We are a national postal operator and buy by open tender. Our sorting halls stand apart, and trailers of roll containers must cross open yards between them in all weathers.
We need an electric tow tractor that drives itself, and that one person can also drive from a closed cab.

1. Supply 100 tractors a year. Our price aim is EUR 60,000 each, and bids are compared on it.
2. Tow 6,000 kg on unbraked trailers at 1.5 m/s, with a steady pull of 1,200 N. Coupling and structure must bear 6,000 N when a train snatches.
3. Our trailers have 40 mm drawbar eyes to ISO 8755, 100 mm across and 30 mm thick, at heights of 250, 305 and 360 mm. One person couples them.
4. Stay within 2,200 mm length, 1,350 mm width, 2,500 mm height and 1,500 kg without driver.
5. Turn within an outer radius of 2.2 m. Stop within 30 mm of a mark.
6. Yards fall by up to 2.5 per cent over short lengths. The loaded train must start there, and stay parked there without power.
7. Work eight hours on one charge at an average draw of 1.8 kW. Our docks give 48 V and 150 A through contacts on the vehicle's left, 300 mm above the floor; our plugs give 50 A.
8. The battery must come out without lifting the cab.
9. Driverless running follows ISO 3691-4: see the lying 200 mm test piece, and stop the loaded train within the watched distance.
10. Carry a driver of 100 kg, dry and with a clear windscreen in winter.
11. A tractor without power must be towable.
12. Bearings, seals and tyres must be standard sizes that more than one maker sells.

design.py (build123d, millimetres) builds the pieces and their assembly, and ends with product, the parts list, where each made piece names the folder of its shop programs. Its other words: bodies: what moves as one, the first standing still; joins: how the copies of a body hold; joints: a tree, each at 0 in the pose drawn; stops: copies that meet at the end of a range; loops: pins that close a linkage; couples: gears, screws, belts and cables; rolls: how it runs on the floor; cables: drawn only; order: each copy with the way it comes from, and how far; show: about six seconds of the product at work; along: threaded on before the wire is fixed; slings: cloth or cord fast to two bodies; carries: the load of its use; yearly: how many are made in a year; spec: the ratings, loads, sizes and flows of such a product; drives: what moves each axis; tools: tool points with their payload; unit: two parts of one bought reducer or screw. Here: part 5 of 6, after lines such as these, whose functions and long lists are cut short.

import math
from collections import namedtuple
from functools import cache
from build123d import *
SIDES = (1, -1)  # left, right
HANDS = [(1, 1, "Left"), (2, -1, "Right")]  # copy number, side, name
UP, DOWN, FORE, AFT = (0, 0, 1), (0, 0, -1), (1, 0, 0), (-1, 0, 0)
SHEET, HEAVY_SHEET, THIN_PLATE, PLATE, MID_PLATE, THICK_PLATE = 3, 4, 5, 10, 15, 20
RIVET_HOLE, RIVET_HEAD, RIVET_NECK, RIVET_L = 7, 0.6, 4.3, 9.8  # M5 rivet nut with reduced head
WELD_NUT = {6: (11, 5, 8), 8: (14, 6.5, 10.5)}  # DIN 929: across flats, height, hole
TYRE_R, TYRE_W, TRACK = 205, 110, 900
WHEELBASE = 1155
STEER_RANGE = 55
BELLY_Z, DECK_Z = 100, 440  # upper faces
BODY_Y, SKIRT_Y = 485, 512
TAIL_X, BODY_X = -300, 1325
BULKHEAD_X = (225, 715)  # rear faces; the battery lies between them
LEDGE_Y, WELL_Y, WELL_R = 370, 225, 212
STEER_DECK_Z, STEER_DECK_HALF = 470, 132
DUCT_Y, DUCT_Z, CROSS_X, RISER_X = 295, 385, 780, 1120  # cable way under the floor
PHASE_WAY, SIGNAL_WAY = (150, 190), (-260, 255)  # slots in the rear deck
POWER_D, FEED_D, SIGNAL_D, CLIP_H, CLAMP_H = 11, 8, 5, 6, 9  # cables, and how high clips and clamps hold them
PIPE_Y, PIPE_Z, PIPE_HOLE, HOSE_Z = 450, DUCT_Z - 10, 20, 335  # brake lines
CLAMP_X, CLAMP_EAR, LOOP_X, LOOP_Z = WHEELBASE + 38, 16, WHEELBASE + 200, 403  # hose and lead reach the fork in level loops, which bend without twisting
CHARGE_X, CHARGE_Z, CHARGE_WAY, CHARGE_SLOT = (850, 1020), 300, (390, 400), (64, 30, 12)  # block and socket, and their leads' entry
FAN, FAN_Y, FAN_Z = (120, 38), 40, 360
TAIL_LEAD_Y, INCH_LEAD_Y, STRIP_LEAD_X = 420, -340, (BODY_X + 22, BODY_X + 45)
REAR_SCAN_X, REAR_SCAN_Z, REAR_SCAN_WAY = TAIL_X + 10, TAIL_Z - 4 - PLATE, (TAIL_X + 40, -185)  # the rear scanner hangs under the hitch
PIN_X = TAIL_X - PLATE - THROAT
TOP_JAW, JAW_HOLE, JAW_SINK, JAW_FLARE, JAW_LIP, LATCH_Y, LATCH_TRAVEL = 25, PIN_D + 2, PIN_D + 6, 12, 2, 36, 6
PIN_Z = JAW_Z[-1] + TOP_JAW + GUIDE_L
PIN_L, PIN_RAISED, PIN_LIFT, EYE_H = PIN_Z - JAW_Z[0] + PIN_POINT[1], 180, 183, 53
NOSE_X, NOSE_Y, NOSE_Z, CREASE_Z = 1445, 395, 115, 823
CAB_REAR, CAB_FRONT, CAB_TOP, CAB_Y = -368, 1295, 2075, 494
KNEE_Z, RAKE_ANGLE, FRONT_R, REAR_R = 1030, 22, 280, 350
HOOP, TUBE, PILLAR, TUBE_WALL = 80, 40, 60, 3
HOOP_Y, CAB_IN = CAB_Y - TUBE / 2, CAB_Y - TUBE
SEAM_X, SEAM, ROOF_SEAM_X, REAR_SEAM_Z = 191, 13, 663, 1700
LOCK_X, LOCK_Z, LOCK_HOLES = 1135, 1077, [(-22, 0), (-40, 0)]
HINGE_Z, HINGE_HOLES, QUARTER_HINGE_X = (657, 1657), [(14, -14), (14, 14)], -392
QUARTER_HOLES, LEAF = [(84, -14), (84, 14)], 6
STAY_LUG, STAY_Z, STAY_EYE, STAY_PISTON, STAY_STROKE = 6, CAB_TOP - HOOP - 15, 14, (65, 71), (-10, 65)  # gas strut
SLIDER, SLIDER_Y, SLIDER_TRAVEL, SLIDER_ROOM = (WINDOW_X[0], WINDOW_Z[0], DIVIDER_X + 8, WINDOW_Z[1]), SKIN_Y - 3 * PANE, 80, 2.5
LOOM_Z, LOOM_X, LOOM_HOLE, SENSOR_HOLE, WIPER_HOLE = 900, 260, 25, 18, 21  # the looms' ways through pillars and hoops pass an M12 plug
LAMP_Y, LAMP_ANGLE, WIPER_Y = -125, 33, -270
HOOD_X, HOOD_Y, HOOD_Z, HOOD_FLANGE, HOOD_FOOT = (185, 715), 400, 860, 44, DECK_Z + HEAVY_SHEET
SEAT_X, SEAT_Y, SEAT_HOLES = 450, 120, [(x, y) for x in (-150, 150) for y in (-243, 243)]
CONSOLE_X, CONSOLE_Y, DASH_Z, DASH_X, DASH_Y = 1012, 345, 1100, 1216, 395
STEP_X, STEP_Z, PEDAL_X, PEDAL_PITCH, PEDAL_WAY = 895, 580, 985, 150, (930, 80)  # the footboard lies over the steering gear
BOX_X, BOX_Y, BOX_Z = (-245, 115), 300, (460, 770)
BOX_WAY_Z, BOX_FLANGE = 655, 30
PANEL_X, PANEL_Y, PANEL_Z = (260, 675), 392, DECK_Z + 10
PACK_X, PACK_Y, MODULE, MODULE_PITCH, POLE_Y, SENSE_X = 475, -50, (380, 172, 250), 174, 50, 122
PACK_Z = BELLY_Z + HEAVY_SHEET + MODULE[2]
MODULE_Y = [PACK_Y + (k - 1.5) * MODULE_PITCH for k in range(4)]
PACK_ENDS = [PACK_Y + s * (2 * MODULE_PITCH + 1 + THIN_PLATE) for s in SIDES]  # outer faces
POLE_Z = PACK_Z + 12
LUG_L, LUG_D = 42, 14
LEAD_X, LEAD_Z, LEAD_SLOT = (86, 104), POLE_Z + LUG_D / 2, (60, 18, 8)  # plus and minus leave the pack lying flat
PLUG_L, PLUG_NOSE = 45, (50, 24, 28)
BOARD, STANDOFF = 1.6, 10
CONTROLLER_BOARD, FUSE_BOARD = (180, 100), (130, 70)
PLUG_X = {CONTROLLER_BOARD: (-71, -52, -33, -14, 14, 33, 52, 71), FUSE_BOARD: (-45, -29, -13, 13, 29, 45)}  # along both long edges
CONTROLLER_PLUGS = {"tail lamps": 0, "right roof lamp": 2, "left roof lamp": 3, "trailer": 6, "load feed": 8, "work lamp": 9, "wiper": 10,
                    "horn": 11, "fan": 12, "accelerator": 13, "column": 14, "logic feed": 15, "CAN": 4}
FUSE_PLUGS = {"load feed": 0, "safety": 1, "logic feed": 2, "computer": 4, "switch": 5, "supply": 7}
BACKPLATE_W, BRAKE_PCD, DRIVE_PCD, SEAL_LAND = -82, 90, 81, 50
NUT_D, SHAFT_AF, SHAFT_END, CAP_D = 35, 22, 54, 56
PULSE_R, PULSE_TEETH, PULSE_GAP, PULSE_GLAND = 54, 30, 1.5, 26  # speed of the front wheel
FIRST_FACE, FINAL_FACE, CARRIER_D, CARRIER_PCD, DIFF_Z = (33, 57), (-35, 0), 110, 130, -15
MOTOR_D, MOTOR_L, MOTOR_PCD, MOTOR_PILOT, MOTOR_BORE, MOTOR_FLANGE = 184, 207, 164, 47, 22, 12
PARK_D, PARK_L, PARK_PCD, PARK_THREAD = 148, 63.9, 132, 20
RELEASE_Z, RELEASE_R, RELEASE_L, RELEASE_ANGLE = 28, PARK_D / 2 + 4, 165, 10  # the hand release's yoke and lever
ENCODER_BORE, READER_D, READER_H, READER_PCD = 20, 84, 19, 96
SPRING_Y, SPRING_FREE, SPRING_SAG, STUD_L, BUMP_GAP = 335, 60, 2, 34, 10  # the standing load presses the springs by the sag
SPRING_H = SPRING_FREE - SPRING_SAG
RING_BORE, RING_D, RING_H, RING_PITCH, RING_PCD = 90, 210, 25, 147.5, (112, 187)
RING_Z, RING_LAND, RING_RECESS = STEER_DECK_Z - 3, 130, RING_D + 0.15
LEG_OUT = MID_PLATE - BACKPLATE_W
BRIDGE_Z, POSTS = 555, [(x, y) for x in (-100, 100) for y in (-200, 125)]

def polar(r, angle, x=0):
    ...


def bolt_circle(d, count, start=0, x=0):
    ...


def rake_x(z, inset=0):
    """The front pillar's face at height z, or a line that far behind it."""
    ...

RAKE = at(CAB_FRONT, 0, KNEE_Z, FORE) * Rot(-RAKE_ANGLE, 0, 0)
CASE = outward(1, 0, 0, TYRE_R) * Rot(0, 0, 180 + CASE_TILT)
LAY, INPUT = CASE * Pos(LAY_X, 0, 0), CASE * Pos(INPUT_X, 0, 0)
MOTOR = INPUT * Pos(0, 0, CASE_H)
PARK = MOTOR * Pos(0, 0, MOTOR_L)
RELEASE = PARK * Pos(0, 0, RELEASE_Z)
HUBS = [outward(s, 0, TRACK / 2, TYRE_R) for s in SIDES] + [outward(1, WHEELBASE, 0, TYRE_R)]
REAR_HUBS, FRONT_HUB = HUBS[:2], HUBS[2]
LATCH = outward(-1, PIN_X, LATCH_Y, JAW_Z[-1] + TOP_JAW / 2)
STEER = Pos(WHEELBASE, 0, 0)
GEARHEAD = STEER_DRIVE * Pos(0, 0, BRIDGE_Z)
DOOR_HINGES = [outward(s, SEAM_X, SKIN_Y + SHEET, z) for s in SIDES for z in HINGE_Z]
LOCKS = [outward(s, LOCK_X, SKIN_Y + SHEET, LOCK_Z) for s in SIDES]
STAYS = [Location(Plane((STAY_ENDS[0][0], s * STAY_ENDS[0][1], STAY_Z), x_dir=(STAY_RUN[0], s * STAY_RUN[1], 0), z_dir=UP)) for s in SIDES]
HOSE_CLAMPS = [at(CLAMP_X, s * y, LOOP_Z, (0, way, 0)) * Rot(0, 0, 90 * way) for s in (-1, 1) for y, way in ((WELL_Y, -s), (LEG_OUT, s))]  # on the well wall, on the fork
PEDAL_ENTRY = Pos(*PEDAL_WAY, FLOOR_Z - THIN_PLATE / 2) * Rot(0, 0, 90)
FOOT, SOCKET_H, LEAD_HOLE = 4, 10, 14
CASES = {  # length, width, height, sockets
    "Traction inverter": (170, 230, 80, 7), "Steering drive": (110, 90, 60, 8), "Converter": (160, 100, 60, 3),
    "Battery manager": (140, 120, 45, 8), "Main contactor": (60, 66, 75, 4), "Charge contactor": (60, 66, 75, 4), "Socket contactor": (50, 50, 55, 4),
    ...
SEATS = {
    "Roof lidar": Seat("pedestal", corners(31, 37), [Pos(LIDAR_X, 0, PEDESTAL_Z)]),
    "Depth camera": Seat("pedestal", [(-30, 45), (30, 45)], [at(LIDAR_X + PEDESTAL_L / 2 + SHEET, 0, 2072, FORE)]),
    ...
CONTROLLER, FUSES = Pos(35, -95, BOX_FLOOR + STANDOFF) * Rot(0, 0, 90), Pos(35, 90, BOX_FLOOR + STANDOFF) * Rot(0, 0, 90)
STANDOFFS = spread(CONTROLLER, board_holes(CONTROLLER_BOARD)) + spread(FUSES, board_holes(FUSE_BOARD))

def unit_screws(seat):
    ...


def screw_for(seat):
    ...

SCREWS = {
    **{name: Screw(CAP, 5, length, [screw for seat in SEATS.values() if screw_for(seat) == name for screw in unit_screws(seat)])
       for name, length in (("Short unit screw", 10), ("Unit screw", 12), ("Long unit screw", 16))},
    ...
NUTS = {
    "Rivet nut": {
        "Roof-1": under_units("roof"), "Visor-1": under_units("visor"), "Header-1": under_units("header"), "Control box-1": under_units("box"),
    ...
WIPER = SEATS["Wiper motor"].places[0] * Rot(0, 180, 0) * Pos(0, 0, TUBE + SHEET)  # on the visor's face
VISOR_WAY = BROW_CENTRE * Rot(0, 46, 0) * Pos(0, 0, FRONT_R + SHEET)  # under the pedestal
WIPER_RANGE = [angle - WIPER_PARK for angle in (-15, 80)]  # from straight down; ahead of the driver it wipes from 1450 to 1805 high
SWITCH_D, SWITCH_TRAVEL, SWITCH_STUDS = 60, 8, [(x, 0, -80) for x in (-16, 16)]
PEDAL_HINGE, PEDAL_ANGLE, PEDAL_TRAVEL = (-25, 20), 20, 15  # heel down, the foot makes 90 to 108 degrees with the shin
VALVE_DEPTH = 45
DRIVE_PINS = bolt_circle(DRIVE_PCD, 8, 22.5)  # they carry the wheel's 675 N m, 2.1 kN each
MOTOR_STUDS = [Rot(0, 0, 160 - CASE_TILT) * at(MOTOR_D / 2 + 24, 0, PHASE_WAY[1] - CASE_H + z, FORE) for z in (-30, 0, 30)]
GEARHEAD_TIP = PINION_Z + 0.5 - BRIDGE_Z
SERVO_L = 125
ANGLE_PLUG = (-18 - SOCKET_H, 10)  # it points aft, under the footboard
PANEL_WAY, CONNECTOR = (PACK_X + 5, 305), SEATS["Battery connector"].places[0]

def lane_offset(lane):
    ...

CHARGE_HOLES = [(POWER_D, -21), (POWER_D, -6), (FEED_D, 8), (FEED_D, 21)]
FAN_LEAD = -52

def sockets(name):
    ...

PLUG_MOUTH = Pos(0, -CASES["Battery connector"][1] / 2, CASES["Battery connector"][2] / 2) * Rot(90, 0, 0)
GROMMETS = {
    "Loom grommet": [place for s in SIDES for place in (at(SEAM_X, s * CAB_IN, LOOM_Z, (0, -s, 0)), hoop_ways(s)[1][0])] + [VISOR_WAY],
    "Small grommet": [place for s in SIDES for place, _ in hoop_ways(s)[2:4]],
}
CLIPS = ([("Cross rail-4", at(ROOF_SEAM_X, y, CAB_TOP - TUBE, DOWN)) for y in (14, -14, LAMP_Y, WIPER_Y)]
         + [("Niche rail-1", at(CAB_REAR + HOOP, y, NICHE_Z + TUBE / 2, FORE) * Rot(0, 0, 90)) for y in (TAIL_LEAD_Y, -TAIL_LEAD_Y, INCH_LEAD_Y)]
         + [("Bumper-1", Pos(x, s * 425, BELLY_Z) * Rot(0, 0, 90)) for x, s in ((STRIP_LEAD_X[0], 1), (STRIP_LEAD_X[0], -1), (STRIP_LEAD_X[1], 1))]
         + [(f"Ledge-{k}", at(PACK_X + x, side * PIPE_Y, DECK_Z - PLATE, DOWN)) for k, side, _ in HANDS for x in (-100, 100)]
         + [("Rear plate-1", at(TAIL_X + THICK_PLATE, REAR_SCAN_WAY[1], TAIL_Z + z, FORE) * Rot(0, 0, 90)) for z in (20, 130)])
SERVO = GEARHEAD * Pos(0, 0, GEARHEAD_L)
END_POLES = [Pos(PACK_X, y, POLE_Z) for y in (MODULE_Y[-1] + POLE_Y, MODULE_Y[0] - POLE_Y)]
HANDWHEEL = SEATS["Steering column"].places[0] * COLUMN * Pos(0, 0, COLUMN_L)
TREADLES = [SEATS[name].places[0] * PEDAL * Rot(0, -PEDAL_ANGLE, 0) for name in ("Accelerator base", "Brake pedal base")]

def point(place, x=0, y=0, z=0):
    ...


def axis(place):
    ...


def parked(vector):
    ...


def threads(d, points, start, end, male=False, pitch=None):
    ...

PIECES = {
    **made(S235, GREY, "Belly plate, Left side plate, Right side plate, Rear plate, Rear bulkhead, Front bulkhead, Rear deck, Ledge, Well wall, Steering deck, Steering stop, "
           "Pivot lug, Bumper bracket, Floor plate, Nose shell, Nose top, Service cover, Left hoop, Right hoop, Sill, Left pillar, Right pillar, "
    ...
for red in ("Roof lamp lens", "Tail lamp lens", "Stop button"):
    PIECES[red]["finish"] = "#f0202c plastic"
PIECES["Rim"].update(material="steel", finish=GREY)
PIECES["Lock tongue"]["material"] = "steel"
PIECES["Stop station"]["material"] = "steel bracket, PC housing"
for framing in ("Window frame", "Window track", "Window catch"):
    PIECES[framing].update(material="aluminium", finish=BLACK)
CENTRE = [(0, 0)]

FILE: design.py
THREADS = {
    "Pin handle": threads(12, CENTRE, 0, -20, True),
    "Door hinge leaf": threads(5, HINGE_HOLES, -SHEET, -8),
    "Latch body": threads(12, CENTRE, 0, -20, True, 1.5),
    "Rivet nut": threads(5, CENTRE, -RIVET_NECK, -RIVET_L),
    **{name: threads(d, CENTRE, -0.8, WELD_NUT[d][1]) for name, d in (("Small weld nut", 6), ("Large weld nut", 8))},
    "Quarter hinge leaf": threads(5, QUARTER_HOLES, 0, LEAF),
    "Lock body": threads(4, LOCK_HOLES, -SHEET, -14),
    "Backplate": threads(8, bolt_circle(BRAKE_PCD, 4, 45), BACKPLATE_W, BACKPLATE_W + PLATE),
    "Lock nut": threads(NUT_D, CENTRE, 0, 8),
    "Rubber spring": threads(16, CENTRE, 0, -STUD_L, True) + threads(16, CENTRE, SPRING_H, SPRING_H + STUD_L, True),
    "Drain plug": threads(16, CENTRE, 0, -16, True),
    "Breather": threads(16, CENTRE, 0, -16, True),
    "Differential": threads(10, bolt_circle(CARRIER_PCD, 8), FINAL_FACE[1], FINAL_FACE[1] + 12),
    "Traction motor": threads(6, bolt_circle(PARK_PCD, 3), MOTOR_L, MOTOR_L - PARK_THREAD),
    "Parking brake": threads(4, bolt_circle(READER_PCD, 3, 60), PARK_L, PARK_L - 12),
    "Stay screw": threads(6, CENTRE, 0, STAY_LUG - 0.5, True),
    "Slewing inner ring": threads(8, bolt_circle(RING_PCD[0], 12), RING_H, 0),
    "Gearhead shaft": threads(6, CENTRE, GEARHEAD_TIP, GEARHEAD_TIP + 16),
    "Angle magnet": threads(8, CENTRE, 0, -10, True),
    "Battery module": threads(8, [(0, s * POLE_Y) for s in SIDES], MODULE[2] + POLE_Z - PACK_Z, MODULE[2] + POLE_Z - PACK_Z - 16),
    "Box mount": threads(8, CENTRE, 0, -PLATE, True) + threads(8, CENTRE, BOX_Z[0] - DECK_Z, 10),
    "Standoff": threads(3, CENTRE, -STANDOFF, -STANDOFF - 6, True) + threads(3, CENTRE, 0, -7),
}
for threaded, its_threads in THREADS.items():
    PIECES[threaded]["threads"] = its_threads


# ---------------------------------------------------------------- bodies and joins

def copies(names, *numbers):
    return [f"{name}-{k}" for name in names.split(", ") for k in numbers or (1,)]


def share(name, k=1, of=1):
    """The kth of so many equal shares of a set of screws."""
    count = len(SCREWS[name].places) // of
    return copies(name, *range((k - 1) * count + 1, k * count + 1))


def seat_screws(name):
    """The screws that hold a bought unit."""
    kind, earlier = screw_for(SEATS[name]), list(SEATS.values())[:list(SEATS).index(name)]
    first = sum(len(unit_screws(seat)) for seat in earlier if screw_for(seat) == kind) + 1
    return copies(kind, *range(first, first + len(unit_screws(SEATS[name]))))


def join(how, host, others):
    return [[host, other, how] for other in others]


Nut = namedtuple("Nut", "copy host place")
FITTED_NUTS = [Nut(f"{name}-{k}", *nut) for name, hosts in NUTS.items() for k, nut in enumerate([(host, p) for host, places in hosts.items() for p in places], 1)]


def wheel_body(k):
    return copies("Tyre, Rim, Hub, Brake drum, Hub seal", k) + copies("Taper cup", 2 * k - 1, 2 * k) + share("Wheel bolt", k, 3)


def drive_pins(k):
    return copies("Drive pin", *range((k - 1) * len(DRIVE_PINS) + 1, k * len(DRIVE_PINS) + 1))


DOOR_FRAME = "Door bow, Door stile, Door bottom rail, Door waist rail"
BODIES = {
    "frame": ["Belly plate-1"],
    "differential": copies("Differential, Final gear") + copies("Taper cone", 7, 8) + share("Final gear screw"),
    "lay shaft": copies("Lay shaft, Lay gear, Lay spacer") + copies("Lay key, Ball inner ring", 1, 2),
    "traction rotor": copies("Input shaft, Support ring, Input key, Traction rotor, Brake key, Brake disc, Encoder ring") + copies("Ball inner ring", 3, 4),
    "fork": (copies("Fork crown, Fork boss, Front axle, Short spacer, Long spacer, Axle bush, Wheel sensor, Slewing inner ring, Steering gear, Angle magnet") + copies("Fork leg", 1, 2)
             + copies("Taper cone", 5, 6) + copies("Backplate, Cone spacer, Tab washer, Lock nut", 3) + copies("Hose clamp, Clamp screw", 2, 4) + seat_screws("Wheel sensor")
             + share("Backplate screw", 3, 3) + share("Fork screw") + share("Steering gear screw")),
    "front wheel": wheel_body(3) + ["Hub seal-4", "Pulse wheel-1"] + share("Pulse wheel screw"),
    "steering pinion": copies("Steering pinion, Pinion key, End washer, Pinion screw, Gearhead shaft"),
    "steering rotor": ["Steering rotor-1"],
    "hitch pin": copies("Hitch pin, Pin handle"),
    "pin latch": ["Latch bolt-1"],
    "battery switch": ["Battery knob-1"],
    "brake release": ["Release lever-1"],
    "towing valve": ["Valve spindle-1"],
    "steering wheel": ["Steering wheel-1"],
    "accelerator": ["Accelerator-1"],
    "brake pedal": ["Brake pedal-1"],
    "wiper": copies("Wiper spindle, Wiper arm"),
}
# Seams are MAG fillets; the weld nuts are welded on before coating. Panes and cable entries are bonded with polyurethane.
# The gear case's joint, the axle flanges, drive flanges and hub caps are bedded in anaerobic sealant, and the cab on butyl tape
JOINS = [
    *join("weld", "Belly plate-1", copies("Left side plate, Right side plate, Rear bulkhead, Front bulkhead") + copies("Well wall, Bumper bracket, Tray cleat", 1, 2)),
    *join("weld", "Rear bulkhead-1", ["Rear deck-1"] + copies("Pivot lug", 1, 2, 3, 4)),
    *join("weld", "Front bulkhead-1", copies("Well wall", 1, 2)),
    *join("weld", "Steering deck-1", copies("Well wall, Steering stop", 1, 2)),
    *join("weld", "Rear deck-1", copies("Rear plate, Deck cap")),
    *join("weld", "Top jaw-1", ["Pin guide-1"]),
    *join("weld", "Hitch plate-1", copies("Hitch jaw", 1, 2, 3) + copies("Top jaw, Scanner shelf")),
    *join("weld", "Nose shell-1", ["Nose top-1"] + copies("Nose foot", 1, 2)),
    *join("weld", "Pin niche-1", copies("Rear wall, Niche rail")),
    *join("weld", "Cross rail-4", copies("Roof, Visor")),
    *join("weld", "Cross rail-2", copies("Roof, Rear wall")),
    *join("weld", "Hood-1", copies("Hood front, Hood back")),
    *join("weld", "Console-1", copies("Dashboard, Toe box") + copies("Console foot, Toe cheek", 1, 2)),
    *join("weld", "Toe box-1", copies("Toe cheek", 1, 2)),
    *join("weld", "Footboard-1", ["Toe box-1"] + copies("Toe cheek", 1, 2)),
    *join("weld", "Battery tray-1", copies("Pack head, Pack end")),
    *join("weld", "Fork crown-1", copies("Fork leg", 1, 2)),
    *[[nut.host, nut.copy, "crimp" if nut.copy.startswith("Rivet") else "weld"] for nut in FITTED_NUTS],
    *join("glue", "Windscreen-1", copies("Left hoop, Right hoop, Header") + ["Cross rail-5"]),
    *join("glue", "Cross rail-5", ["Cowl seal-1"]),
    *join("glue", "Front wall-1", ["Brow seal-1"]),
    *join("glue", "Rear wall-1", ["Rear window-1"] + copies("Rear strip", 1, 2)),
    *join("glue", "Bumper-1", ["Contact strip-1"]),  # each strip sits in a bonded carrier rail
    *join("glue", "Belly plate-1", copies("Side strip", 1, 2)),
    ["Floor mat-1", "Floor plate-1", "rests"],
    *join("glue", "Steering deck-1", ["Deck seal-1"]),
    *join("glue", "Control box-1", copies("Box grommet", 1, 2)),
    *join("glue", "Rear deck-1", copies("Phase grommet, Signal grommet") + ["Pipe grommet-5"]),
    *join("glue", "Power panel-1", copies("Panel grommet", 1, 2, 3)),
    *join("glue", "Floor plate-1", ["Pedal grommet-1"]),
    *join("glue", "Pack head-1", ["Pack grommet-1"]),
    *join("press", "Battery connector-1", ["Battery plug-1"]),  # the sprung contacts grip it
    *[[f"Pole screw-{n}", boot, "press"] for n, boot in enumerate(["Pole boot-2", *copies("Link boot", 1, 1, 2, 2, 3, 3), "Pole boot-1"], 1)],
    *join("glue", "Front bulkhead-1", ["Charge grommet-1"] + copies("Pipe grommet", 3, 4)),
    *join("snap", "Visor-1", ["Loom grommet-5"]),
    *[[host, f"Cable clip-{k}", "glue"] for k, (host, _) in enumerate(CLIPS, 1)],
    *join("press", "Gear case-1", ["Input seal-1", "Taper cup-7"] + copies("Dowel", 1, 2) + copies("Ball outer ring", 1, 3)),
    *join("press", "Gear cover-1", ["Taper cup-8"] + copies("Ball outer ring", 2, 4)),
    *join("press", "Differential-1", copies("Taper cone", 7, 8)),
    *join("press", "Lay shaft-1", ["Lay gear-1"] + copies("Ball inner ring", 1, 2)),
    *join("press", "Input shaft-1", copies("Ball inner ring", 3, 4)),
    *join("glue", "Traction rotor-1", ["Encoder ring-1"]),  # retaining compound
    *join("press", "Wiper spindle-1", ["Wiper arm-1"]),  # a nut draws the arm onto a knurled taper
    *join("press", "Hub-3", copies("Taper cup", 5, 6) + copies("Hub seal", 3, 4)),
]
for k, side, hand in HANDS:
    pair = (2 * k - 1, 2 * k)
    BODIES[f"{hand.lower()} wheel"] = wheel_body(k) + copies("Drive flange, Hub cap, Side gear", k) + [f"{hand} half shaft-1"] + share("Drive screw", k, 2) + drive_pins(k)
    BODIES[f"{hand.lower()} door"] = (copies(f"Door skin, {DOOR_FRAME}, Door seal, Door pane, Door bead, Window frame, Window track, Front light, Lock body", k)
                                      + copies("Door hinge leaf", *pair) + share("Hinge screw", k, 2) + share("Lock screw", k, 2)
                                      + copies("Stay lug, Stay screw", pair[1]) + copies("Check screw", pair[0])
                                      + [nut.copy for nut in FITTED_NUTS if nut.host == f"Door bow-{k}"])
    BODIES[f"{hand.lower()} lock"] = [f"Lock tongue-{k}"]
    BODIES[f"{hand.lower()} window"] = copies("Main light, Window catch", k)
    BODIES[f"{hand.lower()} stay"], BODIES[f"{hand.lower()} stay rod"] = [f"Stay tube-{k}"], [f"Stay rod-{k}"]
    JOINS += [
        *join("weld", f"{hand} side plate-1", copies("Rear plate, Rear deck, Rear bulkhead, Front bulkhead") + [f"Ledge-{k}"]),
        *join("weld", f"{hand} hoop-1", copies(f"{hand} pillar, {hand} lidar shelf, Niche rail, Header, Roof, Visor, Rear wall, Front wall") + copies("Cross rail", 1, 2, 3, 4, 5)),
        *join("weld", f"Sill-{k}", copies(f"{hand} hoop, {hand} pillar") + copies("Cab foot", 3 * k - 2, 3 * k - 1, 3 * k)),
        *join("weld", f"{hand} pillar-1", copies("Door hinge base", *pair)),
        *join("weld", f"Cowl gusset-{k}", copies(f"{hand} hoop, Front wall")),
        *join("weld", f"Pedestal cheek-{k}", copies("Visor, Lidar pedestal")),
        *join("weld", f"Door skin-{k}", copies(DOOR_FRAME, k)),
        *join("weld", f"Door bow-{k}", copies("Door stile, Door bottom rail, Door waist rail", k) + [f"Stay lug-{pair[1]}"]),
        *join("weld", f"Door stile-{k}", copies("Door bottom rail, Door waist rail", k)),
        *join("weld", f"Axle tube-{k}", copies("Axle flange, Trailing arm", k)),
        *join("weld", f"Trailing arm-{k}", copies("Spring seat, Pivot eye", k)),
        *join("weld", f"{hand} hoop-1", copies("Pillar shoe, Lidar cheek", k) + [f"Stay lug-{pair[0]}"]),
        *join("glue", f"Pillar trim-{k}", [f"{hand} hoop-1", f"Pillar shoe-{k}"]),
        *join("glue", f"Door skin-{k}", copies("Door seal, Door pane, Window frame", k)),
        *join("glue", f"Window frame-{k}", copies("Window track, Front light", k)),
        *join("glue", f"Main light-{k}", [f"Window catch-{k}"]),
        *join("glue", f"Quarter frame-{k}", copies("Quarter seal, Upper quarter pane, Lower quarter pane", k)),
        *[[f"{what} pane-{k}", f"{what} bead-{k}", "glue"] for what in ("Door", "Upper quarter", "Lower quarter")],
        *join("glue", f"Roof lamp-{k}", copies("Roof lamp lens", k)),
        *join("glue", f"Tail lamp-{k}", copies("Tail lamp lens", k)),
        *[[host, f"{what} grommet-{k}", "glue"] for what, host in (("Duct", "Front bulkhead-1"), ("Pipe", "Rear bulkhead-1"), ("Well", f"Well wall-{k}"))],
        *join("glue", "Floor plate-1", [f"{hand} floor grommet-1"]),
        *join("snap", f"{hand} pillar-1", copies("Loom grommet", pair[0])),
        *join("snap", f"{hand} hoop-1", copies("Loom grommet", pair[1]) + copies("Small grommet", *pair)),
        *join("press", f"Hub-{k}", copies("Taper cup", *pair) + [f"Hub seal-{k}"] + drive_pins(k)),
        *join("press", f"Pivot eye-{k}", [f"Pivot bush-{k}"]),
    ]


# ---------------------------------------------------------------- joints

LEFT, RIGHT = (0, 1, 0), (0, -1, 0)


def hinge(name, place, about=None, moves=None, on="frame", **more):
    return {"name": name, "type": "hinge", "on": on, "moves": moves or name, "at": parked(point(place)), "axis": parked(about or axis(place)), **more}


JOINTS = [
    hinge("drive", CASE, moves="differential"),
    hinge("lay shaft", LAY),
    hinge("traction rotor", INPUT),
    hinge("steering", STEER * Pos(0, 0, RING_Z), moves="fork", range=[-STEER_RANGE, STEER_RANGE]),
    hinge("front wheel", FRONT_HUB, on="fork"),
    hinge("steering pinion", GEARHEAD),
    hinge("steering rotor", SERVO),
    hinge("steering wheel", HANDWHEEL, holds_by=copies("Steering column, Steering wheel")),
    hinge("accelerator", TREADLES[0], LEFT, range=[0, PEDAL_TRAVEL], holds_by=copies("Accelerator base, Accelerator")),
    hinge("brake pedal", TREADLES[1], LEFT, range=[0, PEDAL_TRAVEL], holds_by=copies("Brake pedal base, Brake pedal")),
    hinge("wiper", WIPER, range=WIPER_RANGE),
    hinge("brake release", RELEASE, -Plane(RELEASE).x_dir, range=[0, RELEASE_ANGLE], holds_by=copies("Parking brake, Release lever")),
    hinge("towing valve", SEATS["Towing valve"].places[0], range=[0, 90], holds_by=copies("Towing valve, Valve spindle")),
    {"name": "hitch pin", "type": "slide", "on": "frame", "moves": "hitch pin", "at": parked((PIN_X, 0, PIN_Z)), "axis": UP, "range": [0, PIN_LIFT],
     "after": {"pin latch": LATCH_TRAVEL}, "holds_by": copies("Latch bolt, Hitch pin")},
    {"name": "pin latch", "type": "slide", "on": "frame", "moves": "pin latch", "at": parked(point(LATCH)), "axis": parked(RIGHT), "range": [0, LATCH_TRAVEL],
     "holds_by": copies("Latch body, Latch bolt")},
    {"name": "battery switch", "type": "slide", "on": "frame", "moves": "battery switch", "at": parked(point(SEATS["Battery switch"].places[0])), "axis": DOWN,
     "range": [0, SWITCH_TRAVEL], "holds_by": copies("Battery switch, Battery knob")},
]

for k, side, hand in HANDS:
    wheel, door, lock, window, stay, rod = (f"{hand.lower()} {what}" for what in ("wheel", "door", "lock", "window", "stay", "stay rod"))
    JOINTS += [
        hinge(wheel, HUBS[k - 1], LEFT),
        hinge(door, DOOR_HINGES[2 * k - 1], (0, 0, side), range=[0, 90], after={lock: 90}),
        hinge(lock, LOCKS[k - 1], RIGHT, on=door, range=[0, 90], holds_by=copies("Lock body, Lock tongue", k)),
        {"name": window, "type": "slide", "on": door, "moves": window, "at": parked((SLIDER[0], side * SLIDER_Y, SLIDER[1])), "axis": parked(FORE),
         "range": [0, SLIDER_TRAVEL], "holds_by": copies("Window track, Main light", k)},
        hinge(stay, STAYS[k - 1]),
        {"name": rod, "type": "slide", "on": stay, "moves": rod, "at": parked(point(STAYS[k - 1])), "axis": parked(Plane(STAYS[k - 1]).x_dir), "range": STAY_STROKE},
    ]


# ---------------------------------------------------------------- order of assembly

def put(names, way=None, travel=100):
    names = [names] if isinstance(names, str) else names
    return {"put": names, "from": parked(way), "travel": travel} if way else {"put": names}


def thread_in(names, *moves):
    """A way in of several straight moves (way, length), from the place outward."""
    return {"put": names, "path": [parked(Vector(way) * length) for way, length in moves]}


def each(names, way, travel=100):
    return [put(name, way, travel) for name in names]


def group(name, steps, way, travel):
    return [{"group": name, "steps": steps}, put(f"@{name}", way, travel)]


def drive_in(names, onward=()):
    """Steps that run these screws in, one for each direction."""
    ways = {}
    for name in names:
        kind, _, number = name.rpartition("-")
        ways.setdefault((tuple(axis(SCREWS[kind].places[int(number) - 1])), SCREWS[kind].length), []).append(name)
    return [thread_in(batch, (way, length + 10), *onward) if onward else put(batch, way, length + 2) for (way, length), batch in ways.items()]


def fasten(name, k=1, of=1):
    return drive_in(share(name, k, of))


def set_nuts(*hosts, onward=()):
    ways = {}
    for nut in FITTED_NUTS:
        if nut.host in hosts:
            ways.setdefault((nut.host, tuple(axis(nut.place))), []).append(nut.copy)
    return [thread_in(batch, (way, 80), *onward) if onward else put(batch, way, 12) for (_, way), batch in ways.items()]


def stick_clips(*hosts, onward=()):
    return [thread_in([f"Cable clip-{k}"], (axis(place), 20), *onward) for k, (host, place) in enumerate(CLIPS, 1) if host in hosts]


def hose_clamps(*numbers):
    return [put(f"Hose clamp-{k}", axis(HOSE_CLAMPS[k - 1]), 20) for k in numbers] + drive_in(copies("Clamp screw", *numbers))


def with_nuts(host, way, travel=100):
    return group(host.removesuffix("-1").lower() + " with nuts", [put(host), *set_nuts(host)], way, travel)


def fasten_round(name, k, of):
    """Screws that stand round the axle tube come one by one, from below, ahead or behind."""
    screw, places = SCREWS[name], dict(zip(share(name), SCREWS[name].places))
    ways = {copy: DOWN if place.position.Z < TYRE_R else FORE if place.position.X > 0 else AFT for copy, place in places.items()}
    return [thread_in([copy], (axis(places[copy]), screw.length + 2), (ways[copy], 150)) for copy in share(name, k, of)]


def mount(names, parts="", travel=40, onward=()):
    """Steps that seat bought units, with their other parts, and screw them down."""
    steps = []
    for name in names.split(", "):
        for k, place in enumerate(SEATS[name].places, 1):
            unit = copies(f"{name}, {parts}" if parts else name, k)
            steps.append(thread_in(unit, (axis(place), travel), *onward) if onward else put(unit, axis(place), travel))
        steps += drive_in(seat_screws(name), onward)
    return steps


def taper(k):  # cup and cone are pressed in apart, and listed in one step
    return copies("Taper cup, Taper cone", k)


def ball(k):
    return copies("Ball outer ring, Ball inner ring", k)


def hub_steps(k, out, back):
    return [put(f"Hub-{k}"), put(taper(2 * k - 1), back, 40), put(f"Cone spacer-{k}", out), put(taper(2 * k), out, 40), put(f"Hub seal-{k}", back, 20)]


def each_side(steps):
    return [step for k, side, hand in HANDS for step in steps(k, hand, (0, side, 0), (0, -side, 0))]


def axle_end(k, hand, out, back):
    weldment = [put(f"Axle tube-{k}"), put(f"Axle flange-{k}", back), put(f"Trailing arm-{k}", out, 150), put(f"Spring seat-{k}", UP),
                *each(copies("Pivot eye, Pivot bush", k), out)]
    return [*group(f"{hand} axle tube", weldment, out, 60), *fasten_round("Tube screw", k, 2), put(f"Backplate-{k}", out, 130), *fasten_round("Backplate screw", k, 3),
            *group(f"{hand} hub", hub_steps(k, out, back), out, 100), *each(copies("Tab washer, Lock nut", k), out, 30), put(f"{hand} half shaft-1", out, 520),
            put(f"Drive flange-{k}", out, 30), put(drive_pins(k), out, 25), put(f"Hub cap-{k}", out, 20), *fasten("Drive screw", k, 2), put(f"Brake drum-{k}", out, 140),
            put(f"Rubber spring-{k}", UP, 40), put(f"Spring nut-{k}", DOWN, 25)]


def cab_side(k, hand, out, back):
    return [put(f"Sill-{k}", out), *each(copies(f"{hand} pillar, {hand} lidar shelf") + [f"Lidar cheek-{k}"], out), put(copies("Cab foot", 3 * k - 2, 3 * k - 1, 3 * k), back),
            *[put(copies("Door hinge base, Door hinge leaf", n), out) for n in (2 * k - 1, 2 * k)], put([f"Pillar shoe-{k}", f"Stay lug-{2 * k - 1}"], DOWN)]


def hang_doors(k, hand, out, back):  # lock, check strap and gas strut are fitted with the door open, and listed with it shut
    quarter = [put(f"Quarter frame-{k}"), *each(copies("Upper quarter pane, Lower quarter pane, Quarter seal", k), back), put(copies("Upper quarter bead, Lower quarter bead", k), out),
               *[put(copies("Quarter hinge foot, Quarter hinge leaf", n), out) for n in (2 * k - 1, 2 * k)], *fasten("Leaf screw", k, 2)]
    door = [put(f"Door skin-{k}"), *each(copies(DOOR_FRAME, k) + [f"Stay lug-{2 * k}"], back), *set_nuts(f"Door bow-{k}"),
            *each(copies("Door pane, Door seal", k), back), put(f"Door bead-{k}", out), put(copies("Window frame, Window track, Main light, Window catch, Front light", k), back)]
    from_screen = (back, 150), (DOWN, 400), (FORE, 1200)
    return [put(copies("Quarter spacer", 3 * k - 2, 3 * k - 1, 3 * k), out), {"group": f"{hand} quarter", "steps": quarter},
            thread_in([f"@{hand} quarter"], (AFT, 1), (out, 150)), *fasten("Quarter screw", k, 2),
            *fasten("Hinge foot screw", k, 2), *group(f"{hand} door", door, out, 150), *fasten("Hinge screw", k, 2),
            thread_in(copies("Lock body, Lock tongue", k), (back, 40), (AFT, 200), (UP, 300), (back, 80), (FORE, 600)), *fasten("Lock screw", k, 2),
            thread_in([f"Check strap-{k}"], *from_screen), thread_in(share("Check screw", k, 2), *from_screen),
            thread_in(copies("Stay tube, Stay rod", k), *from_screen), thread_in(copies("Stay screw", 2 * k - 1, 2 * k), (DOWN, 25), *from_screen),
            put(copies("Tyre, Rim", k), out, 150), *fasten("Wheel bolt", k, 3)]


KEY_WAY = [round(v, 6) for v in Plane(CASE).x_dir]
CHASSIS = [
    put("Belly plate-1"), *each(copies("Rear bulkhead, Front bulkhead") + copies("Well wall, Bumper bracket, Tray cleat", 1, 2), UP, 400), *each(copies("Pivot lug", 1, 2, 3, 4), AFT),
    put("Left side plate-1", LEFT), put("Right side plate-1", RIGHT), put("Rear plate-1", AFT), *each(["Rear deck-1", "Deck cap-1", "Ledge-1", "Ledge-2"], UP),
    *group("steering deck", [put("Steering deck-1"), put(copies("Steering stop", 1, 2), DOWN)], UP, 100),
    put(copies("Duct grommet", 1, 2) + copies("Pipe grommet", 1, 2, 3, 4) + ["Charge grommet-1"], AFT, 20), put(copies("Well grommet", 1, 2), LEFT, 20),
    put(copies("Phase grommet, Signal grommet") + ["Pipe grommet-5"], UP, 20), *hose_clamps(1, 3),
    *mount("Cooling fan", onward=[(AFT, 50), (DOWN, 400)]), *mount("Brake actuator", travel=400),
]
AXLE = [
    put("Gear cover-1"), put("Shim-2", LEFT), put(taper(8), LEFT), put(ball(2), LEFT), put(ball(4), LEFT),
    *group("differential", [put(["Differential-1", "Side gear-1", "Side gear-2"]), put("Final gear-1", RIGHT), *fasten("Final gear screw")], LEFT, 100),
    put("Input shaft-1", LEFT, 170),
    *group("lay shaft", [put("Lay shaft-1"), put("Lay key-1", KEY_WAY, 20), put("Lay key-2", [-v for v in KEY_WAY], 20), put("Lay gear-1", LEFT)], LEFT, 170),
    *each(copies("Lay spacer, Support ring"), LEFT, 170),
    put(taper(7), LEFT), put(ball(1), LEFT), put(ball(3), LEFT),
    *group("gear case", [put("Gear case-1"), put("Shim-1", RIGHT), put(copies("Dowel", 1, 2), RIGHT), put("Input seal-1", LEFT)], LEFT, 150), *fasten("Case screw"),
    put(copies("Drain plug, Breather"), RIGHT, 30), put("Input key-1", KEY_WAY, 20), *each_side(axle_end),
    put(copies("Traction motor, Traction rotor"), LEFT, 60), *fasten("Motor screw"), put("Brake key-1", KEY_WAY, 20),
    put(copies("Parking brake, Brake disc, Release lever"), LEFT), *fasten("Brake screw"), *each(copies("Encoder ring, Encoder reader"), LEFT), *fasten("Reader screw"),
]
FRONT_WHEEL = [
    *hub_steps(3, LEFT, RIGHT), put("Hub seal-4", LEFT), put("Brake drum-3", LEFT, 120), put(copies("Tyre, Rim", 3), LEFT),
    *fasten("Wheel bolt", 3, 3), put("Pulse wheel-1", LEFT), *fasten("Pulse wheel screw"), put("Long spacer-1", LEFT), put("Short spacer-1", RIGHT), put("Backplate-3", RIGHT),
]
GEARMOTOR = [
    put(copies("Gearhead, Gearhead shaft, Steering motor, Steering rotor")), put("Pinion key-1", RIGHT, 20),
    *each(copies("Steering pinion, End washer"), DOWN, 40), *fasten("Pinion screw"),
]
STEERING = [
    put(copies("Slewing outer ring, Slewing inner ring"), UP), *fasten("Ring screw"),
    *group("fork", [put("Fork crown-1"), *each(copies("Fork leg", 1, 2), DOWN), put("Fork boss-1", UP), *hose_clamps(2, 4)], DOWN, 420),
    *fasten("Fork screw"), *group("front wheel", FRONT_WHEEL, DOWN, 350), thread_in(["Front axle-1"], (RIGHT, 350), (FORE, 250)),
    put("Axle bush-1", LEFT, 35), *each(copies("Tab washer, Lock nut", 3), LEFT, 20), *fasten("Backplate screw", 3, 3),
    *mount("Wheel sensor", travel=60, onward=[(LEFT, 10), (FORE, 300)]),
    put("Steering gear-1", UP), *fasten("Steering gear screw"), put("Angle magnet-1", UP, 20), put(copies("Bridge post", 1, 2, 3, 4), UP),
    put("Steering bridge-1", UP), *fasten("Bridge screw"), *group("gearmotor", GEARMOTOR, UP, 100), *fasten("Gearhead screw"), *mount("Angle sensor"),
]
PACK = [
    put("Battery tray-1"), *set_nuts("Battery tray-1"), *each(copies("Pack head, Pack end") + copies("Battery module", 1, 2, 3, 4), UP, 400), put("Pack grommet-1", LEFT, 20),
    put(copies("Busbar", 1, 2, 3) + copies("Cable lug", 1, 2), UP), put(copies("Pole washer", *range(1, 2 * len(MODULE_Y) + 1)), UP),
    *fasten("Pole screw"), put(copies("Pole boot", 1, 2) + copies("Link boot", 1, 2, 3), UP),
    put("Battery lid-1", UP), *fasten("Pack screw"), *mount("Battery manager, Main fuse, Battery connector"),
]
POWER = [
    *group("battery", PACK, LEFT, 950), *fasten("Tray screw"),
    *group("power panel", [put("Power panel-1"), *mount("Heat sink")], UP, 100), *fasten("Panel screw"), put(copies("Panel grommet", 1, 2, 3), UP, 20),
    *mount("Traction inverter, Steering drive, Converter, Main contactor, Charge contactor, Socket contactor, Key relay"),
    *mount("Socket fuse, Branch fuses, Plus block, Minus block, Signal block"), put("Battery plug-1", UP, 220),
    *group("battery cover", [put("Battery cover-1"), *set_nuts("Battery cover-1"), *mount("Intake filter")], LEFT, 100), *fasten("Battery cover screw"),
    *mount("Charging block, Charging socket"), put(copies("Box mount", 1, 2, 3, 4), UP, 20), *with_nuts("Control box-1", UP), *fasten("Box screw"),
    put("Box grommet-1", AFT, 20), put("Box grommet-2", FORE, 20), *mount("Navigation computer, Safety controller, Ethernet switch, Radio"),
    put(copies("Standoff", *range(1, len(STANDOFFS) + 1)), UP, 20), put(copies("Controller board, Fuse board"), UP, 350), *fasten("Board screw"),
    put("Box lid-1", UP, 350), *fasten("Lid screw"),
]
INTERIOR = [
    put("Floor plate-1", UP, 400), *fasten("Floor screw"), *each(copies("Deck seal, Left floor grommet, Right floor grommet, Pedal grommet, Floor mat"), UP, 400),
    *mount("Towing valve", "Valve spindle", 60),
    *group("console", [put("Console-1"), *set_nuts("Console-1"), put("Console foot-1", LEFT), put("Console foot-2", RIGHT), *each(["Toe box-1", "Toe cheek-1", "Toe cheek-2"], FORE, 400),
                       put("Footboard-1", DOWN, 150), put("Dashboard-1", UP), *mount("Cab heater", travel=10, onward=[(DOWN, 35), (FORE, 200)])], UP, 400),
    *fasten("Console screw"),
    thread_in(["Sensor cover-1"], (UP, 20), (AFT, 350)), *drive_in(share("Sensor cover screw"), [(AFT, 350)]),
    *[thread_in(copies(f"{pedal} base, {pedal}"), (UP, 120), (AFT, 200)) for pedal in ("Accelerator", "Brake pedal")],
    *drive_in(seat_screws("Accelerator base") + seat_screws("Brake pedal base"), [(UP, 50), (AFT, 200)]),
    put("Console cover-1", AFT), *fasten("Console cover screw"),
    *mount("Operator panel, Brake reservoir"), *mount("Steering column", "Steering wheel"),
    *group("hood", [put("Hood-1"), *set_nuts("Hood-1"), *with_nuts("Hood front-1", FORE), put("Hood back-1", AFT), *mount("Battery switch", "Battery knob", 100),
                    put(copies("Fuse cover, Kick plate"), FORE), *fasten("Cover screw")], UP, 400),
    *fasten("Hood screw"), put("Seat-1", UP), *fasten("Seat bolt"),
]
CAB = [
    put("Left hoop-1"), *each(copies("Cross rail", 1, 2, 3, 4, 5) + copies("Niche rail, Header, Right hoop"), RIGHT), *each_side(cab_side),
    put("Pin niche-1", DOWN), put("Rear wall-1", AFT), *with_nuts("Front wall-1", FORE), *each(copies("Roof, Visor") + copies("Cowl gusset, Pedestal cheek", 1, 2), UP),
    put("Lidar pedestal-1", UP), *set_nuts(*copies("Roof, Visor, Header, Rear wall, Left pillar, Right pillar")),
    *set_nuts(*copies("Left hoop, Right hoop"), onward=[(DOWN, 1700)]), *stick_clips("Cross rail-4", "Niche rail-1"),
    *[put(f"{name}-{k}", axis(place), 20) for name, places in GROMMETS.items() for k, place in enumerate(places, 1)],
    put(["Rear window-1", "Rear strip-1", "Rear strip-2"], AFT), put("Pillar trim-1", LEFT), put("Pillar trim-2", RIGHT),
    *mount("Wiper motor", "Wiper spindle", 80), *mount("Door switch, Pillar cover", travel=80, onward=[(DOWN, 1300)]),
    *mount("Grab handle", travel=80, onward=[(AFT, 300), (DOWN, 1300)]),
    *mount("Roof lidar, Depth camera, Antenna, Thermometer, Work lamp, Inching station, Trailer socket"), *mount("Roof lamp", "Roof lamp lens"), *mount("Tail lamp", "Tail lamp lens"),
]
ORDER = [
    *CHASSIS, *stick_clips("Ledge-1", "Ledge-2", onward=[(DOWN, 100), (LEFT, 1000)]), *stick_clips("Rear plate-1", onward=[(DOWN, 300)]),
    *group("axle", AXLE, DOWN, 420), *fasten("Pivot bolt"), put("Pivot nut-1", RIGHT, 20), put("Pivot nut-2", LEFT, 20), put(copies("Spring nut", 3, 4), UP, 30),
    *STEERING, *POWER, *INTERIOR, put("Bumper-1", DOWN), *fasten("Bumper bolt"), put("Contact strip-1", FORE, 250), put("Side strip-1", LEFT), put("Side strip-2", RIGHT),
    *group("hitch", [put("Hitch plate-1"), *each(copies("Hitch jaw", 1, 2, 3) + ["Top jaw-1", "Pin guide-1"], AFT), put("Scanner shelf-1", DOWN)], AFT, 120), *fasten("Hitch bolt"),
    *group("hitch pin", [put("Hitch pin-1"), put("Pin handle-1", UP, 25)], UP, PIN_L + 5), put(copies("Latch body, Latch bolt"), RIGHT, 30),
    *mount("Safety scanner, Rear scanner, Horn"), *stick_clips("Bumper-1"),
    *group("cab", CAB, UP, 1200), put(copies("Brow shim", 1, 2, 3) + ["Brow seal-1"], UP, 20),
    *[thread_in(copies(name, 3 * k - 2, 3 * k - 1, 3 * k), (UP, 100), (LEFT, side * 200)) for name in ("Cab washer", "Cab bolt") for k, side, _ in HANDS],
    *group("nose", [put("Nose shell-1"), *set_nuts("Nose shell-1"), put("Nose top-1", UP), put(copies("Nose foot", 1, 2), DOWN)], FORE, 300), *fasten("Nose bolt"),
    put(copies("Brow washer", 1, 2, 3), UP, 20), *fasten("Brow screw"), put("Service cover-1", FORE), *fasten("Hatch screw"),
    *each_side(hang_doors), *each(copies("Cowl seal, Windscreen, Wiper arm"), axis(RAKE)), *mount("Side lidar, Mirror"), *mount("Stop station", "Stop button", 120),
]


# ---------------------------------------------------------------- cables

RED_LEAD, ORANGE_LEAD, BLACK_LEAD = "red rubber", "orange rubber", "black rubber"


def run(d, corners, body="frame"):
    """Points with directions along straight runs; a corner is rounded by its fourth number, or by 3.6 diameters."""
    spots = [Vector(*corner[:3]) for corner in corners]
    ways = [(b - a).normalized() for a, b in zip(spots, spots[1:])]
    through = [(spots[0], ways[0])]
    for k in range(1, len(spots) - 1):
        radius = corners[k][3] if len(corners[k]) > 3 else 3.6 * d
        reach = radius * math.tan(math.radians(ways[k - 1].get_angle(ways[k])) / 2)
        reach = min(max(reach, d), (spots[k] - through[-1][0]).length - 0.5, (spots[k + 1] - spots[k]).length * (0.95 if k == len(spots) - 2 else 0.5))
        through += [(spots[k] - ways[k - 1] * reach, ways[k - 1]), (spots[k] + ways[k] * reach, ways[k])]
    return [[body, parked([round(v, 2) for v in spot]), parked([round(v, 4) for v in way])] for spot, way in through + [(spots[-1], ways[-1])]]


def cable(corners, d=SIGNAL_D, finish=BLACK_LEAD):
    return {"d": d, "finish": finish, "through": run(d, corners)}


def port(name, k):
    return point(SEATS[name].places[0], *sockets(name)[k], CASES[name][2] + SOCKET_H)


def plug_xy(size, k):
    """Where plug k stands on a board."""
    row, column = divmod(k, len(PLUG_X[size]))
    return PLUG_X[size][column], (size[1] / 2 - 8) * (-1 if row else 1)


def controller_plug(name):
    return point(CONTROLLER, *plug_xy(CONTROLLER_BOARD, CONTROLLER_PLUGS[name]), BOARD)


def fuse_plug(name):
    return point(FUSES, *plug_xy(FUSE_BOARD, FUSE_PLUGS[name]), BOARD)


def level(spot, z):
    return spot[0], spot[1], z


def hop(a, b, z, d=SIGNAL_D, finish=BLACK_LEAD, via=()):
    return cable([a, level(a, z), *[level(spot, z) for spot in via], level(b, z), b], d, finish)


def behind(name, k=0, depth=35):
    """The last two points of a lead that enters a unit through the wall that it stands on."""
    place = SEATS[name].places[k]
    return [point(place, z=-depth), point(place)]


def forward(start, side, lane):
    """From a socket over the power panel, and down in front of it to the height of the way through the bulkhead."""
    z, y, x = BOX_WAY_Z + 30 - 6 * lane, side * (DUCT_Y + lane_offset(lane)), PANEL_X[1] + 10
    gate = [(BOX_X[1], side * 150, z)] if start[0] < BOX_X[1] else []
    return [start, level(start, z), *gate, (x, y, z), (x, y, DUCT_Z)]


def to_console(start, side, lane, end, d=SIGNAL_D):
    way = forward(start, side, lane)
    riser = (RISER_X + lane_offset(lane), side * DUCT_Y)
    return cable([*way, (RISER_X - 150, way[-1][1], DUCT_Z), level(riser, DUCT_Z), level(riser, end[0][2]), *end], d)


def under_floor(start, side, lane, x, end, d=SIGNAL_D):
    way = forward(start, side, lane)
    return cable([*way, (x, way[-1][1], DUCT_Z), *end], d)


def to_pedal(lane, low, end):
    """From height low under the floor, up through the entry under the footboard."""
    way = point(PEDAL_ENTRY, lane_offset(lane))
    return [level(way, low), level(way, end[0][2]), *end]


def pedal_lead(start, side, lane, x, way, end):
    rise = to_pedal(way, DUCT_Z, end)
    return under_floor(start, side, lane, x, [(x, rise[0][1], DUCT_Z), *rise])


def on_pack(start, end, stand_off, d=SIGNAL_D, finish=BLACK_LEAD):
    """A lead that arches in front of the pack's head."""
    return cable([*start, *[(x, PACK_ENDS[0] + stand_off, z) for x, _, z in (start[-1], end)], end], d, finish)


def from_charger(k, x, end, z, finish):
    """From the left flank through way k of its entry, over the battery and up through the power panel."""
    d, across = CHARGE_HOLES[k]
    y, riser = CHARGE_WAY[0] + across, (PANEL_WAY[0] + 15 - 12 * k, PANEL_WAY[1] + 30)
    return cable([(x, BODY_Y, CHARGE_Z), (x, y, CHARGE_Z), (x, y, CHARGE_WAY[1]), (BULKHEAD_X[1] - 60 - 20 * k, y, CHARGE_WAY[1]),
                  level(riser, CHARGE_WAY[1]), level(riser, z), level(end, z), end], d, finish)


def to_cab(start, side, lane, end, down_to=None):
    """From a socket up inside the middle pillar into the hoop, then out under the roof or on down the front pillar."""
    a, b = polar(6.5, 360 * lane / 7) if lane < 7 else (0, 0)
    z, x, top = BOX_WAY_Z - 30 + 6 * lane, HOOD_X[0] - 30, CAB_TOP - HOOP / 2 + a
    y, rise = side * (HOOP_Y + 3 + b), side * (330 + 7 * lane)
    way = [start, level(start, z), (x, side * 200, z), (x, rise, z), (x, rise, LOOM_Z - b), (SEAM_X + a, side * (CAB_IN - 35), LOOM_Z - b),
           (SEAM_X + a, y, LOOM_Z - b), (SEAM_X + a, y, top)]
    if down_to:
        return cable([*way, (rake_x(top, HOOP / 2), y, top, FRONT_R - HOOP / 2), *down_to, *end])
    return cable([*way, (LOOM_X + b, y, top), (LOOM_X + b, side * (CAB_IN - 40), top), *end])


def aft(start, y, lane, end, d=SIGNAL_D):
    z = BOX_WAY_Z - 30 + 8 * lane
    return cable([start, level(start, z), (BOX_X[0] + 30, y, z), (max(end[0][0], SIDE_RUN), y, z), *[(*spot[:2], z) if len(spot) == 2 else spot for spot in end]], d)


def to_fork(start, side, z, end):
    """From the brake actuator at height z to the well wall, up to its clamp, and round the loop into the fork's clamp."""
    wall, leg = side * (WELL_Y - CLAMP_H), side * (LEG_OUT + CLAMP_H)
    r = abs(wall - leg) / 2
    fixed = [start, level(start, z), (HOSE_X, wall, z), (WHEELBASE - STEER_DECK_HALF, wall, LOOP_Z), (LOOP_X, wall, LOOP_Z, r), (LOOP_X, wall - side * r, LOOP_Z)]
    steered = [(CLAMP_X + 20, leg, LOOP_Z), (end[0][0], leg, LOOP_Z), *end]
    return {"d": FEED_D, "finish": BLACK_LEAD, "through": run(FEED_D, fixed) + run(FEED_D, steered, "fork")}


def under_rail(y):
    return [(ROOF_SEAM_X + x, y, CAB_TOP - TUBE - CLIP_H) for x in (-60, 45)]


def to_pedestal(side):
    return [*under_rail(14 * side), point(VISOR_WAY, 0, 4 * side, -70), point(VISOR_WAY, 0, 4 * side, 30)]


REAR_RUN, SIDE_RUN = SIGNAL_WAY[0] - 6, CAB_REAR + HOOP + CLIP_H
PLUS, MINUS = ([point(pole, x, 0, LUG_D / 2) for x in (LUG_L, lead)] for pole, lead in zip(END_POLES, LEAD_X))
PLUG_MINUS, PLUG_SIGNAL, PLUG_PLUS = (point(CONNECTOR * PLUG_MOUTH, x, 0, PLUG_L) for x in (-17, 0, 17))
SENSE = [(PACK_X + SENSE_X, y - POLE_Y, PACK_Z + SOCKET_H) for y in MODULE_Y]
CYLINDER, THROTTLE = SEATS["Brake pedal base"].places[0], SEATS["Accelerator base"].places[0]
VALVE, WHEEL_SENSOR = SEATS["Towing valve"].places[0], SEATS["Wheel sensor"].places[0]
ACTUATOR_MINUS, HOSE_X = port("Brake actuator", 11), 900
SWITCH_IN, SWITCH_OUT = (point(SEATS["Battery switch"].places[0], *stud) for stud in SWITCH_STUDS)
READER_Z, FAN_LEAD_Y, FAN_X = PARK_L + READER_H / 2 + 1, PHASE_WAY[1] + FAN_LEAD, BULKHEAD_X[0] - FAN[1] / 2
PIPE_RUN = [(220, PIPE_Z), (160, DECK_Z - PLATE - CLIP_H), (-160, DECK_Z - PLATE - CLIP_H), (-220, PIPE_Z), (-280, PIPE_Z)]  # clipped under the ledges, away from the poles
CABLES = [
    on_pack(PLUS, port("Main fuse", 0), 88, POWER_D, RED_LEAD),
    on_pack([port("Main fuse", 1)], port("Battery connector", 2), 92, POWER_D, RED_LEAD),
    on_pack(MINUS, port("Battery manager", 4), 104, POWER_D),
    on_pack([port("Battery manager", 0)], port("Battery connector", 3), 97, POWER_D),
    on_pack([port("Battery manager", 2)], port("Battery connector", 1), 75),
    hop(PLUG_PLUS, port("Plus block", 1), 600, POWER_D, RED_LEAD),
    hop(port("Plus block", 0), SWITCH_IN, 720, POWER_D, RED_LEAD),
    hop(SWITCH_OUT, port("Main contactor", 2), 735, POWER_D, RED_LEAD),
    hop(port("Main contactor", 0), port("Traction inverter", 4), 590, POWER_D, RED_LEAD),
    hop(PLUG_MINUS, port("Minus block", 1), 665, POWER_D),
    hop(PLUG_SIGNAL, port("Signal block", 1), 680),
    hop(port("Minus block", 0), port("Traction inverter", 5), 605, POWER_D),
    *[cable([port("Traction inverter", k + 1), level(port("Traction inverter", k + 1), 590), (PHASE_WAY[0], point(MOTOR * stud)[1], 590),
             (PHASE_WAY[0], point(MOTOR * stud)[1], point(MOTOR * stud, z=60)[2]), point(MOTOR * stud, z=60), point(MOTOR * stud)], POWER_D, ORANGE_LEAD)
      for k, stud in enumerate(MOTOR_STUDS)],
    from_charger(0, CHARGE_X[0] - 8, port("Charge contactor", 1), 585, RED_LEAD),
    from_charger(1, CHARGE_X[0] + 8, port("Minus block", 3), 620, BLACK_LEAD),
    from_charger(2, CHARGE_X[1] - 6, port("Socket contactor", 1), 572, RED_LEAD),
    from_charger(3, CHARGE_X[1] + 6, port("Minus block", 2), 650, BLACK_LEAD),
    under_floor(port("Signal block", 5), 1, 8, CHARGE_X[0] - 4, [(CHARGE_X[0] - 4, y, CHARGE_Z - 14) for y in (DUCT_Y + lane_offset(8), BODY_Y)]),
    cable([(x, y, CHARGE_Z - 14) for x, y in ((CHARGE_X[0] + 4, BODY_Y), (CHARGE_X[0] + 4, BODY_Y - 45), (CHARGE_X[1], BODY_Y - 45), (CHARGE_X[1], BODY_Y))]),
    hop(port("Charge contactor", 2), port("Plus block", 1), 585, POWER_D, RED_LEAD),
    hop(port("Socket contactor", 0), port("Socket fuse", 1), 550, FEED_D, RED_LEAD),
    hop(port("Socket fuse", 0), port("Plus block", 0), 540, POWER_D, RED_LEAD),
    hop(port("Main contactor", 2), port("Key relay", 2), 582, POWER_D, RED_LEAD),
    hop(port("Key relay", 3), port("Branch fuses", 0), 558, POWER_D, RED_LEAD),
    hop(port("Key relay", 1), port("Branch fuses", 5), 545),
    hop(port("Branch fuses", 5), port("Minus block", 0), 620, POWER_D),
    hop(port("Branch fuses", 3), port("Steering drive", 2), 605, FEED_D, RED_LEAD),
    hop(port("Steering drive", 6), port("Minus block", 0), 570, FEED_D),
    hop(port("Branch fuses", 1), port("Converter", 0), 570, FEED_D, RED_LEAD),
    hop(port("Converter", 1), port("Minus block", 0), 555, FEED_D),
    hop(port("Branch fuses", 1), port("Traction inverter", 0), 578, finish=RED_LEAD),
    *[hop(a, b, PACK_Z + 28) for a, b in zip(SENSE, SENSE[1:])],
    on_pack([SENSE[-1], level(SENSE[-1], PACK_Z + 28), *[(PACK_X + SENSE_X, PACK_ENDS[0] - y, z) for y, z in ((90, PACK_Z + 28), (40, LEAD_Z))]], port("Battery manager", 6), 120),
    hop(port("Safety controller", 2), port("Ethernet switch", 3), 620),
    hop(port("Converter", 2), fuse_plug("supply"), 625, FEED_D),
    *[hop(fuse_plug(name), controller_plug(name), z, d) for name, z, d in (("load feed", 518, FEED_D), ("logic feed", 526, SIGNAL_D))],
    *[hop(fuse_plug(name), port(*end), 600 + 6 * k) for k, (name, *end) in enumerate((
        ("safety", "Safety controller", 9), ("computer", "Navigation computer", 2), ("switch", "Ethernet switch", 4)))],
    hop(port("Navigation computer", 3), port("Ethernet switch", 0), 585),
    hop(port("Navigation computer", 0), controller_plug("CAN"), 590),
    hop(port("Safety controller", 15), controller_plug("CAN"), 590),
    hop(port("Radio", 1), port("Ethernet switch", 5), 560),
    hop(controller_plug("CAN"), port("Traction inverter", 0), 632),
    hop(port("Traction inverter", 6), port("Steering drive", 1), 630),
    hop(port("Steering drive", 0), port("Signal block", 0), 575),
    hop(port("Signal block", 2), port("Charge contactor", 3), 638),
    hop(port("Signal block", 3), port("Socket contactor", 3), 644),
    hop(port("Safety controller", 14), port("Steering drive", 7), 648),
    hop(port("Safety controller", 8), port("Main contactor", 3), 640),
    cable([port("Safety controller", 8), level(port("Safety controller", 8), 690), (HOOD_X[0] - 25, SEAT_Y, 690), (HOOD_X[0] - 25, SEAT_Y, HOOD_Z + 22),
           (SEAT_X - 190, SEAT_Y, HOOD_Z + 22)]),
    to_console(port("Steering drive", 3), -1, 0, [point(SERVO, 14, 0, SERVO_L + 55), point(SERVO, 14, 0, SERVO_L + SOCKET_H)], FEED_D),
    to_console(port("Steering drive", 4), -1, 1, [point(SERVO, -14, 0, SERVO_L + 70), point(SERVO, -14, 0, SERVO_L + SOCKET_H)]),
    *[to_console(start, -1, lane, [(WHEELBASE + x, y, BRIDGE_Z + ANGLE_PLUG[1]) for x, y in ((n - 70, -WELL_Y), (n - 70, -n), (ANGLE_PLUG[0], -n))])
      for start, lane, n in ((port("Steering drive", 5), 2, -3), (port("Safety controller", 11), 5, 3))],
    to_console(port("Navigation computer", 1), -1, 3, behind("Operator panel", depth=60)),
    to_console(port("Safety controller", 5), -1, 4, behind("Operator panel", depth=80)),
    to_console(port("Key relay", 0), -1, 6, behind("Operator panel", depth=100)),
    *[to_console(port("Branch fuses", k), -1, lane, [point(SEATS["Cab heater"].places[0], -10, y, z) for y in (125, 90)]) for k, lane, z in ((4, 10, 100), (5, 11, 120))],
    to_console(controller_plug("column"), 1, 0, behind("Steering column", depth=60), FEED_D),
    to_console(port("Safety controller", 10), 1, 2, behind("Steering column", depth=75)),
    to_console(port("Safety controller", 5), 1, 1, behind("Brake reservoir", depth=90)),
    *[pedal_lead(start, -1, 6 + way, CROSS_X - y, way, [point(THROTTLE, 0, y, z) for z in (-60, -15)])
      for start, way, y in ((controller_plug("accelerator"), 1, -4), (port("Safety controller", 10), 2, 4))],
    pedal_lead(port("Safety controller", 5), 1, 6, CROSS_X - 10, 8, [point(CYLINDER, -20, 0, -40)]),
    hop(point(VALVE, -10, 0, -VALVE_DEPTH), port("Brake actuator", 1), 340),
    to_fork(port("Brake actuator", 4), 1, HOSE_Z - 70, [point(WHEEL_SENSOR, x, -PULSE_GLAND - rise, CLAMP_H) for x, rise in ((-45, 60), (0, 22), (0, 0))]),
    aft(port("Safety controller", 16), REAR_SCAN_WAY[1], 1,
        [level(REAR_SCAN_WAY, DECK_Z - 30), *[(TAIL_X + THICK_PLATE + CLIP_H, REAR_SCAN_WAY[1], z) for z in (DECK_Z - 80, REAR_SCAN_Z - 22)],
         (TAIL_X + THICK_PLATE + CLIP_H, -50, REAR_SCAN_Z - 22)]),
    *[under_floor(start, 1, lane, end[0], [level(end, DUCT_Z), end])
      for start, lane, end in ((port("Safety controller", 12), 7, port("Brake actuator", 2)), (port("Branch fuses", 2), 10, port("Brake actuator", 3)))],
    under_floor(port("Branch fuses", 5), 1, 11, CROSS_X + 18, [(CROSS_X + 18, ACTUATOR_MINUS[1], DUCT_Z), level(ACTUATOR_MINUS, DUCT_Z), ACTUATOR_MINUS]),
    under_floor(controller_plug("horn"), 1, 5, BODY_X + 15, [level(port("Horn", 0), 300), port("Horn", 0)]),
    under_floor(port("Safety controller", 7), 1, 3, BODY_X + 15, [(NOSE_X - 20, 100, 260), (NOSE_X - 20, 100, 200), (NOSE_X - 20, 55, 200)]),
    under_floor(port("Safety controller", 6), 1, 4, BODY_X - 40, [*[(STRIP_LEAD_X[1], y, BELLY_Z + CLIP_H) for y in (400, BODY_Y - 15)], (STRIP_LEAD_X[1], SKIRT_Y - 8, BELLY_Z + SIGNAL_D / 2)]),
    *[under_floor(port("Safety controller", 6), s, 9, BODY_X - 60, [*[(STRIP_LEAD_X[0], s * y, BELLY_Z + CLIP_H) for y in (400, SKIRT_Y - 8)], (BODY_X - 10, s * (SKIRT_Y - 8), BELLY_Z + SIGNAL_D / 2)])
      for s in SIDES],
    to_cab(port("Radio", 0), 1, 3, behind("Antenna", depth=45)),
    to_cab(port("Safety controller", 19), 1, 5, behind("Thermometer", depth=45)),
    to_cab(port("Ethernet switch", 1), 1, 4, [*to_pedestal(1), *behind("Roof lidar", depth=60)]),
    to_cab(port("Ethernet switch", 2), -1, 3, [*to_pedestal(-1), *behind("Depth camera")]),
    to_cab(controller_plug("work lamp"), -1, 4, [*under_rail(LAMP_Y), *behind("Work lamp", depth=70)]),
    to_cab(controller_plug("wiper"), -1, 5, [*under_rail(WIPER_Y), *[point(SEATS["Wiper motor"].places[0], z=z) for z in (110, 58)]]),
    aft(controller_plug("trailer"), 170, 2, behind("Trailer socket"), FEED_D),
    aft(port("Safety controller", 13), -200, 3, [(SIDE_RUN, INCH_LEAD_Y), (SIDE_RUN, INCH_LEAD_Y, behind("Inching station")[0][2]), *behind("Inching station")]),
    cable([controller_plug("fan"), level(controller_plug("fan"), 620), *[(PHASE_WAY[0], FAN_LEAD_Y, z) for z in (620, FAN_Z)],
           *[(FAN_X, y, FAN_Z) for y in (FAN_LEAD_Y, FAN_Y + FAN[0] / 2)]]),
    *[aft(start, SIGNAL_WAY[1] - 22 + 8 * k, 4 + k, [(REAR_RUN, SIGNAL_WAY[1] - 22 + 8 * k, DECK_Z - 36), *end]) for k, (start, end) in enumerate((
        (port("Safety controller", 0), [point(PARK, 115, 0, 45), point(PARK, PARK_D / 2, 0, 45)]),
        (port("Safety controller", 1), [point(PARK, 115, -5, READER_Z), point(PARK, READER_D / 2, -5, READER_Z)])))],
    cable([point(PARK, 0, READER_D / 2, READER_Z), point(PARK, 0, 105, READER_Z), (-90, 245, DECK_Z - 30), (PHASE_WAY[0], 245, DECK_Z - 30),
           (PHASE_WAY[0], 245, 610), level(port("Traction inverter", 6), 610), port("Traction inverter", 6)]),
    # Brake lines, drawn as cables: reservoir to master cylinder, on to the actuator, and to the front wheel in a loop between two clamps
    cable([*behind("Brake reservoir", depth=120)[::-1], *[(RISER_X, DUCT_Y, z) for z in (DASH_Z - 120, STEP_Z - 35)],
           *[point(CYLINDER, 0, y, -35) for y in (80, 20)]], FEED_D),
    *[cable([port("Brake actuator", k), level(port("Brake actuator", k), HOSE_Z), *to_pedal(k, HOSE_Z, [point(CYLINDER, -20, 0, z)])]) for k, z in ((9, -65), (10, -90))],
    *[hop(point(VALVE, 8, y, -VALVE_DEPTH), port("Brake actuator", k), z) for k, y, z in ((6, -6, 320), (7, 6, 335))],
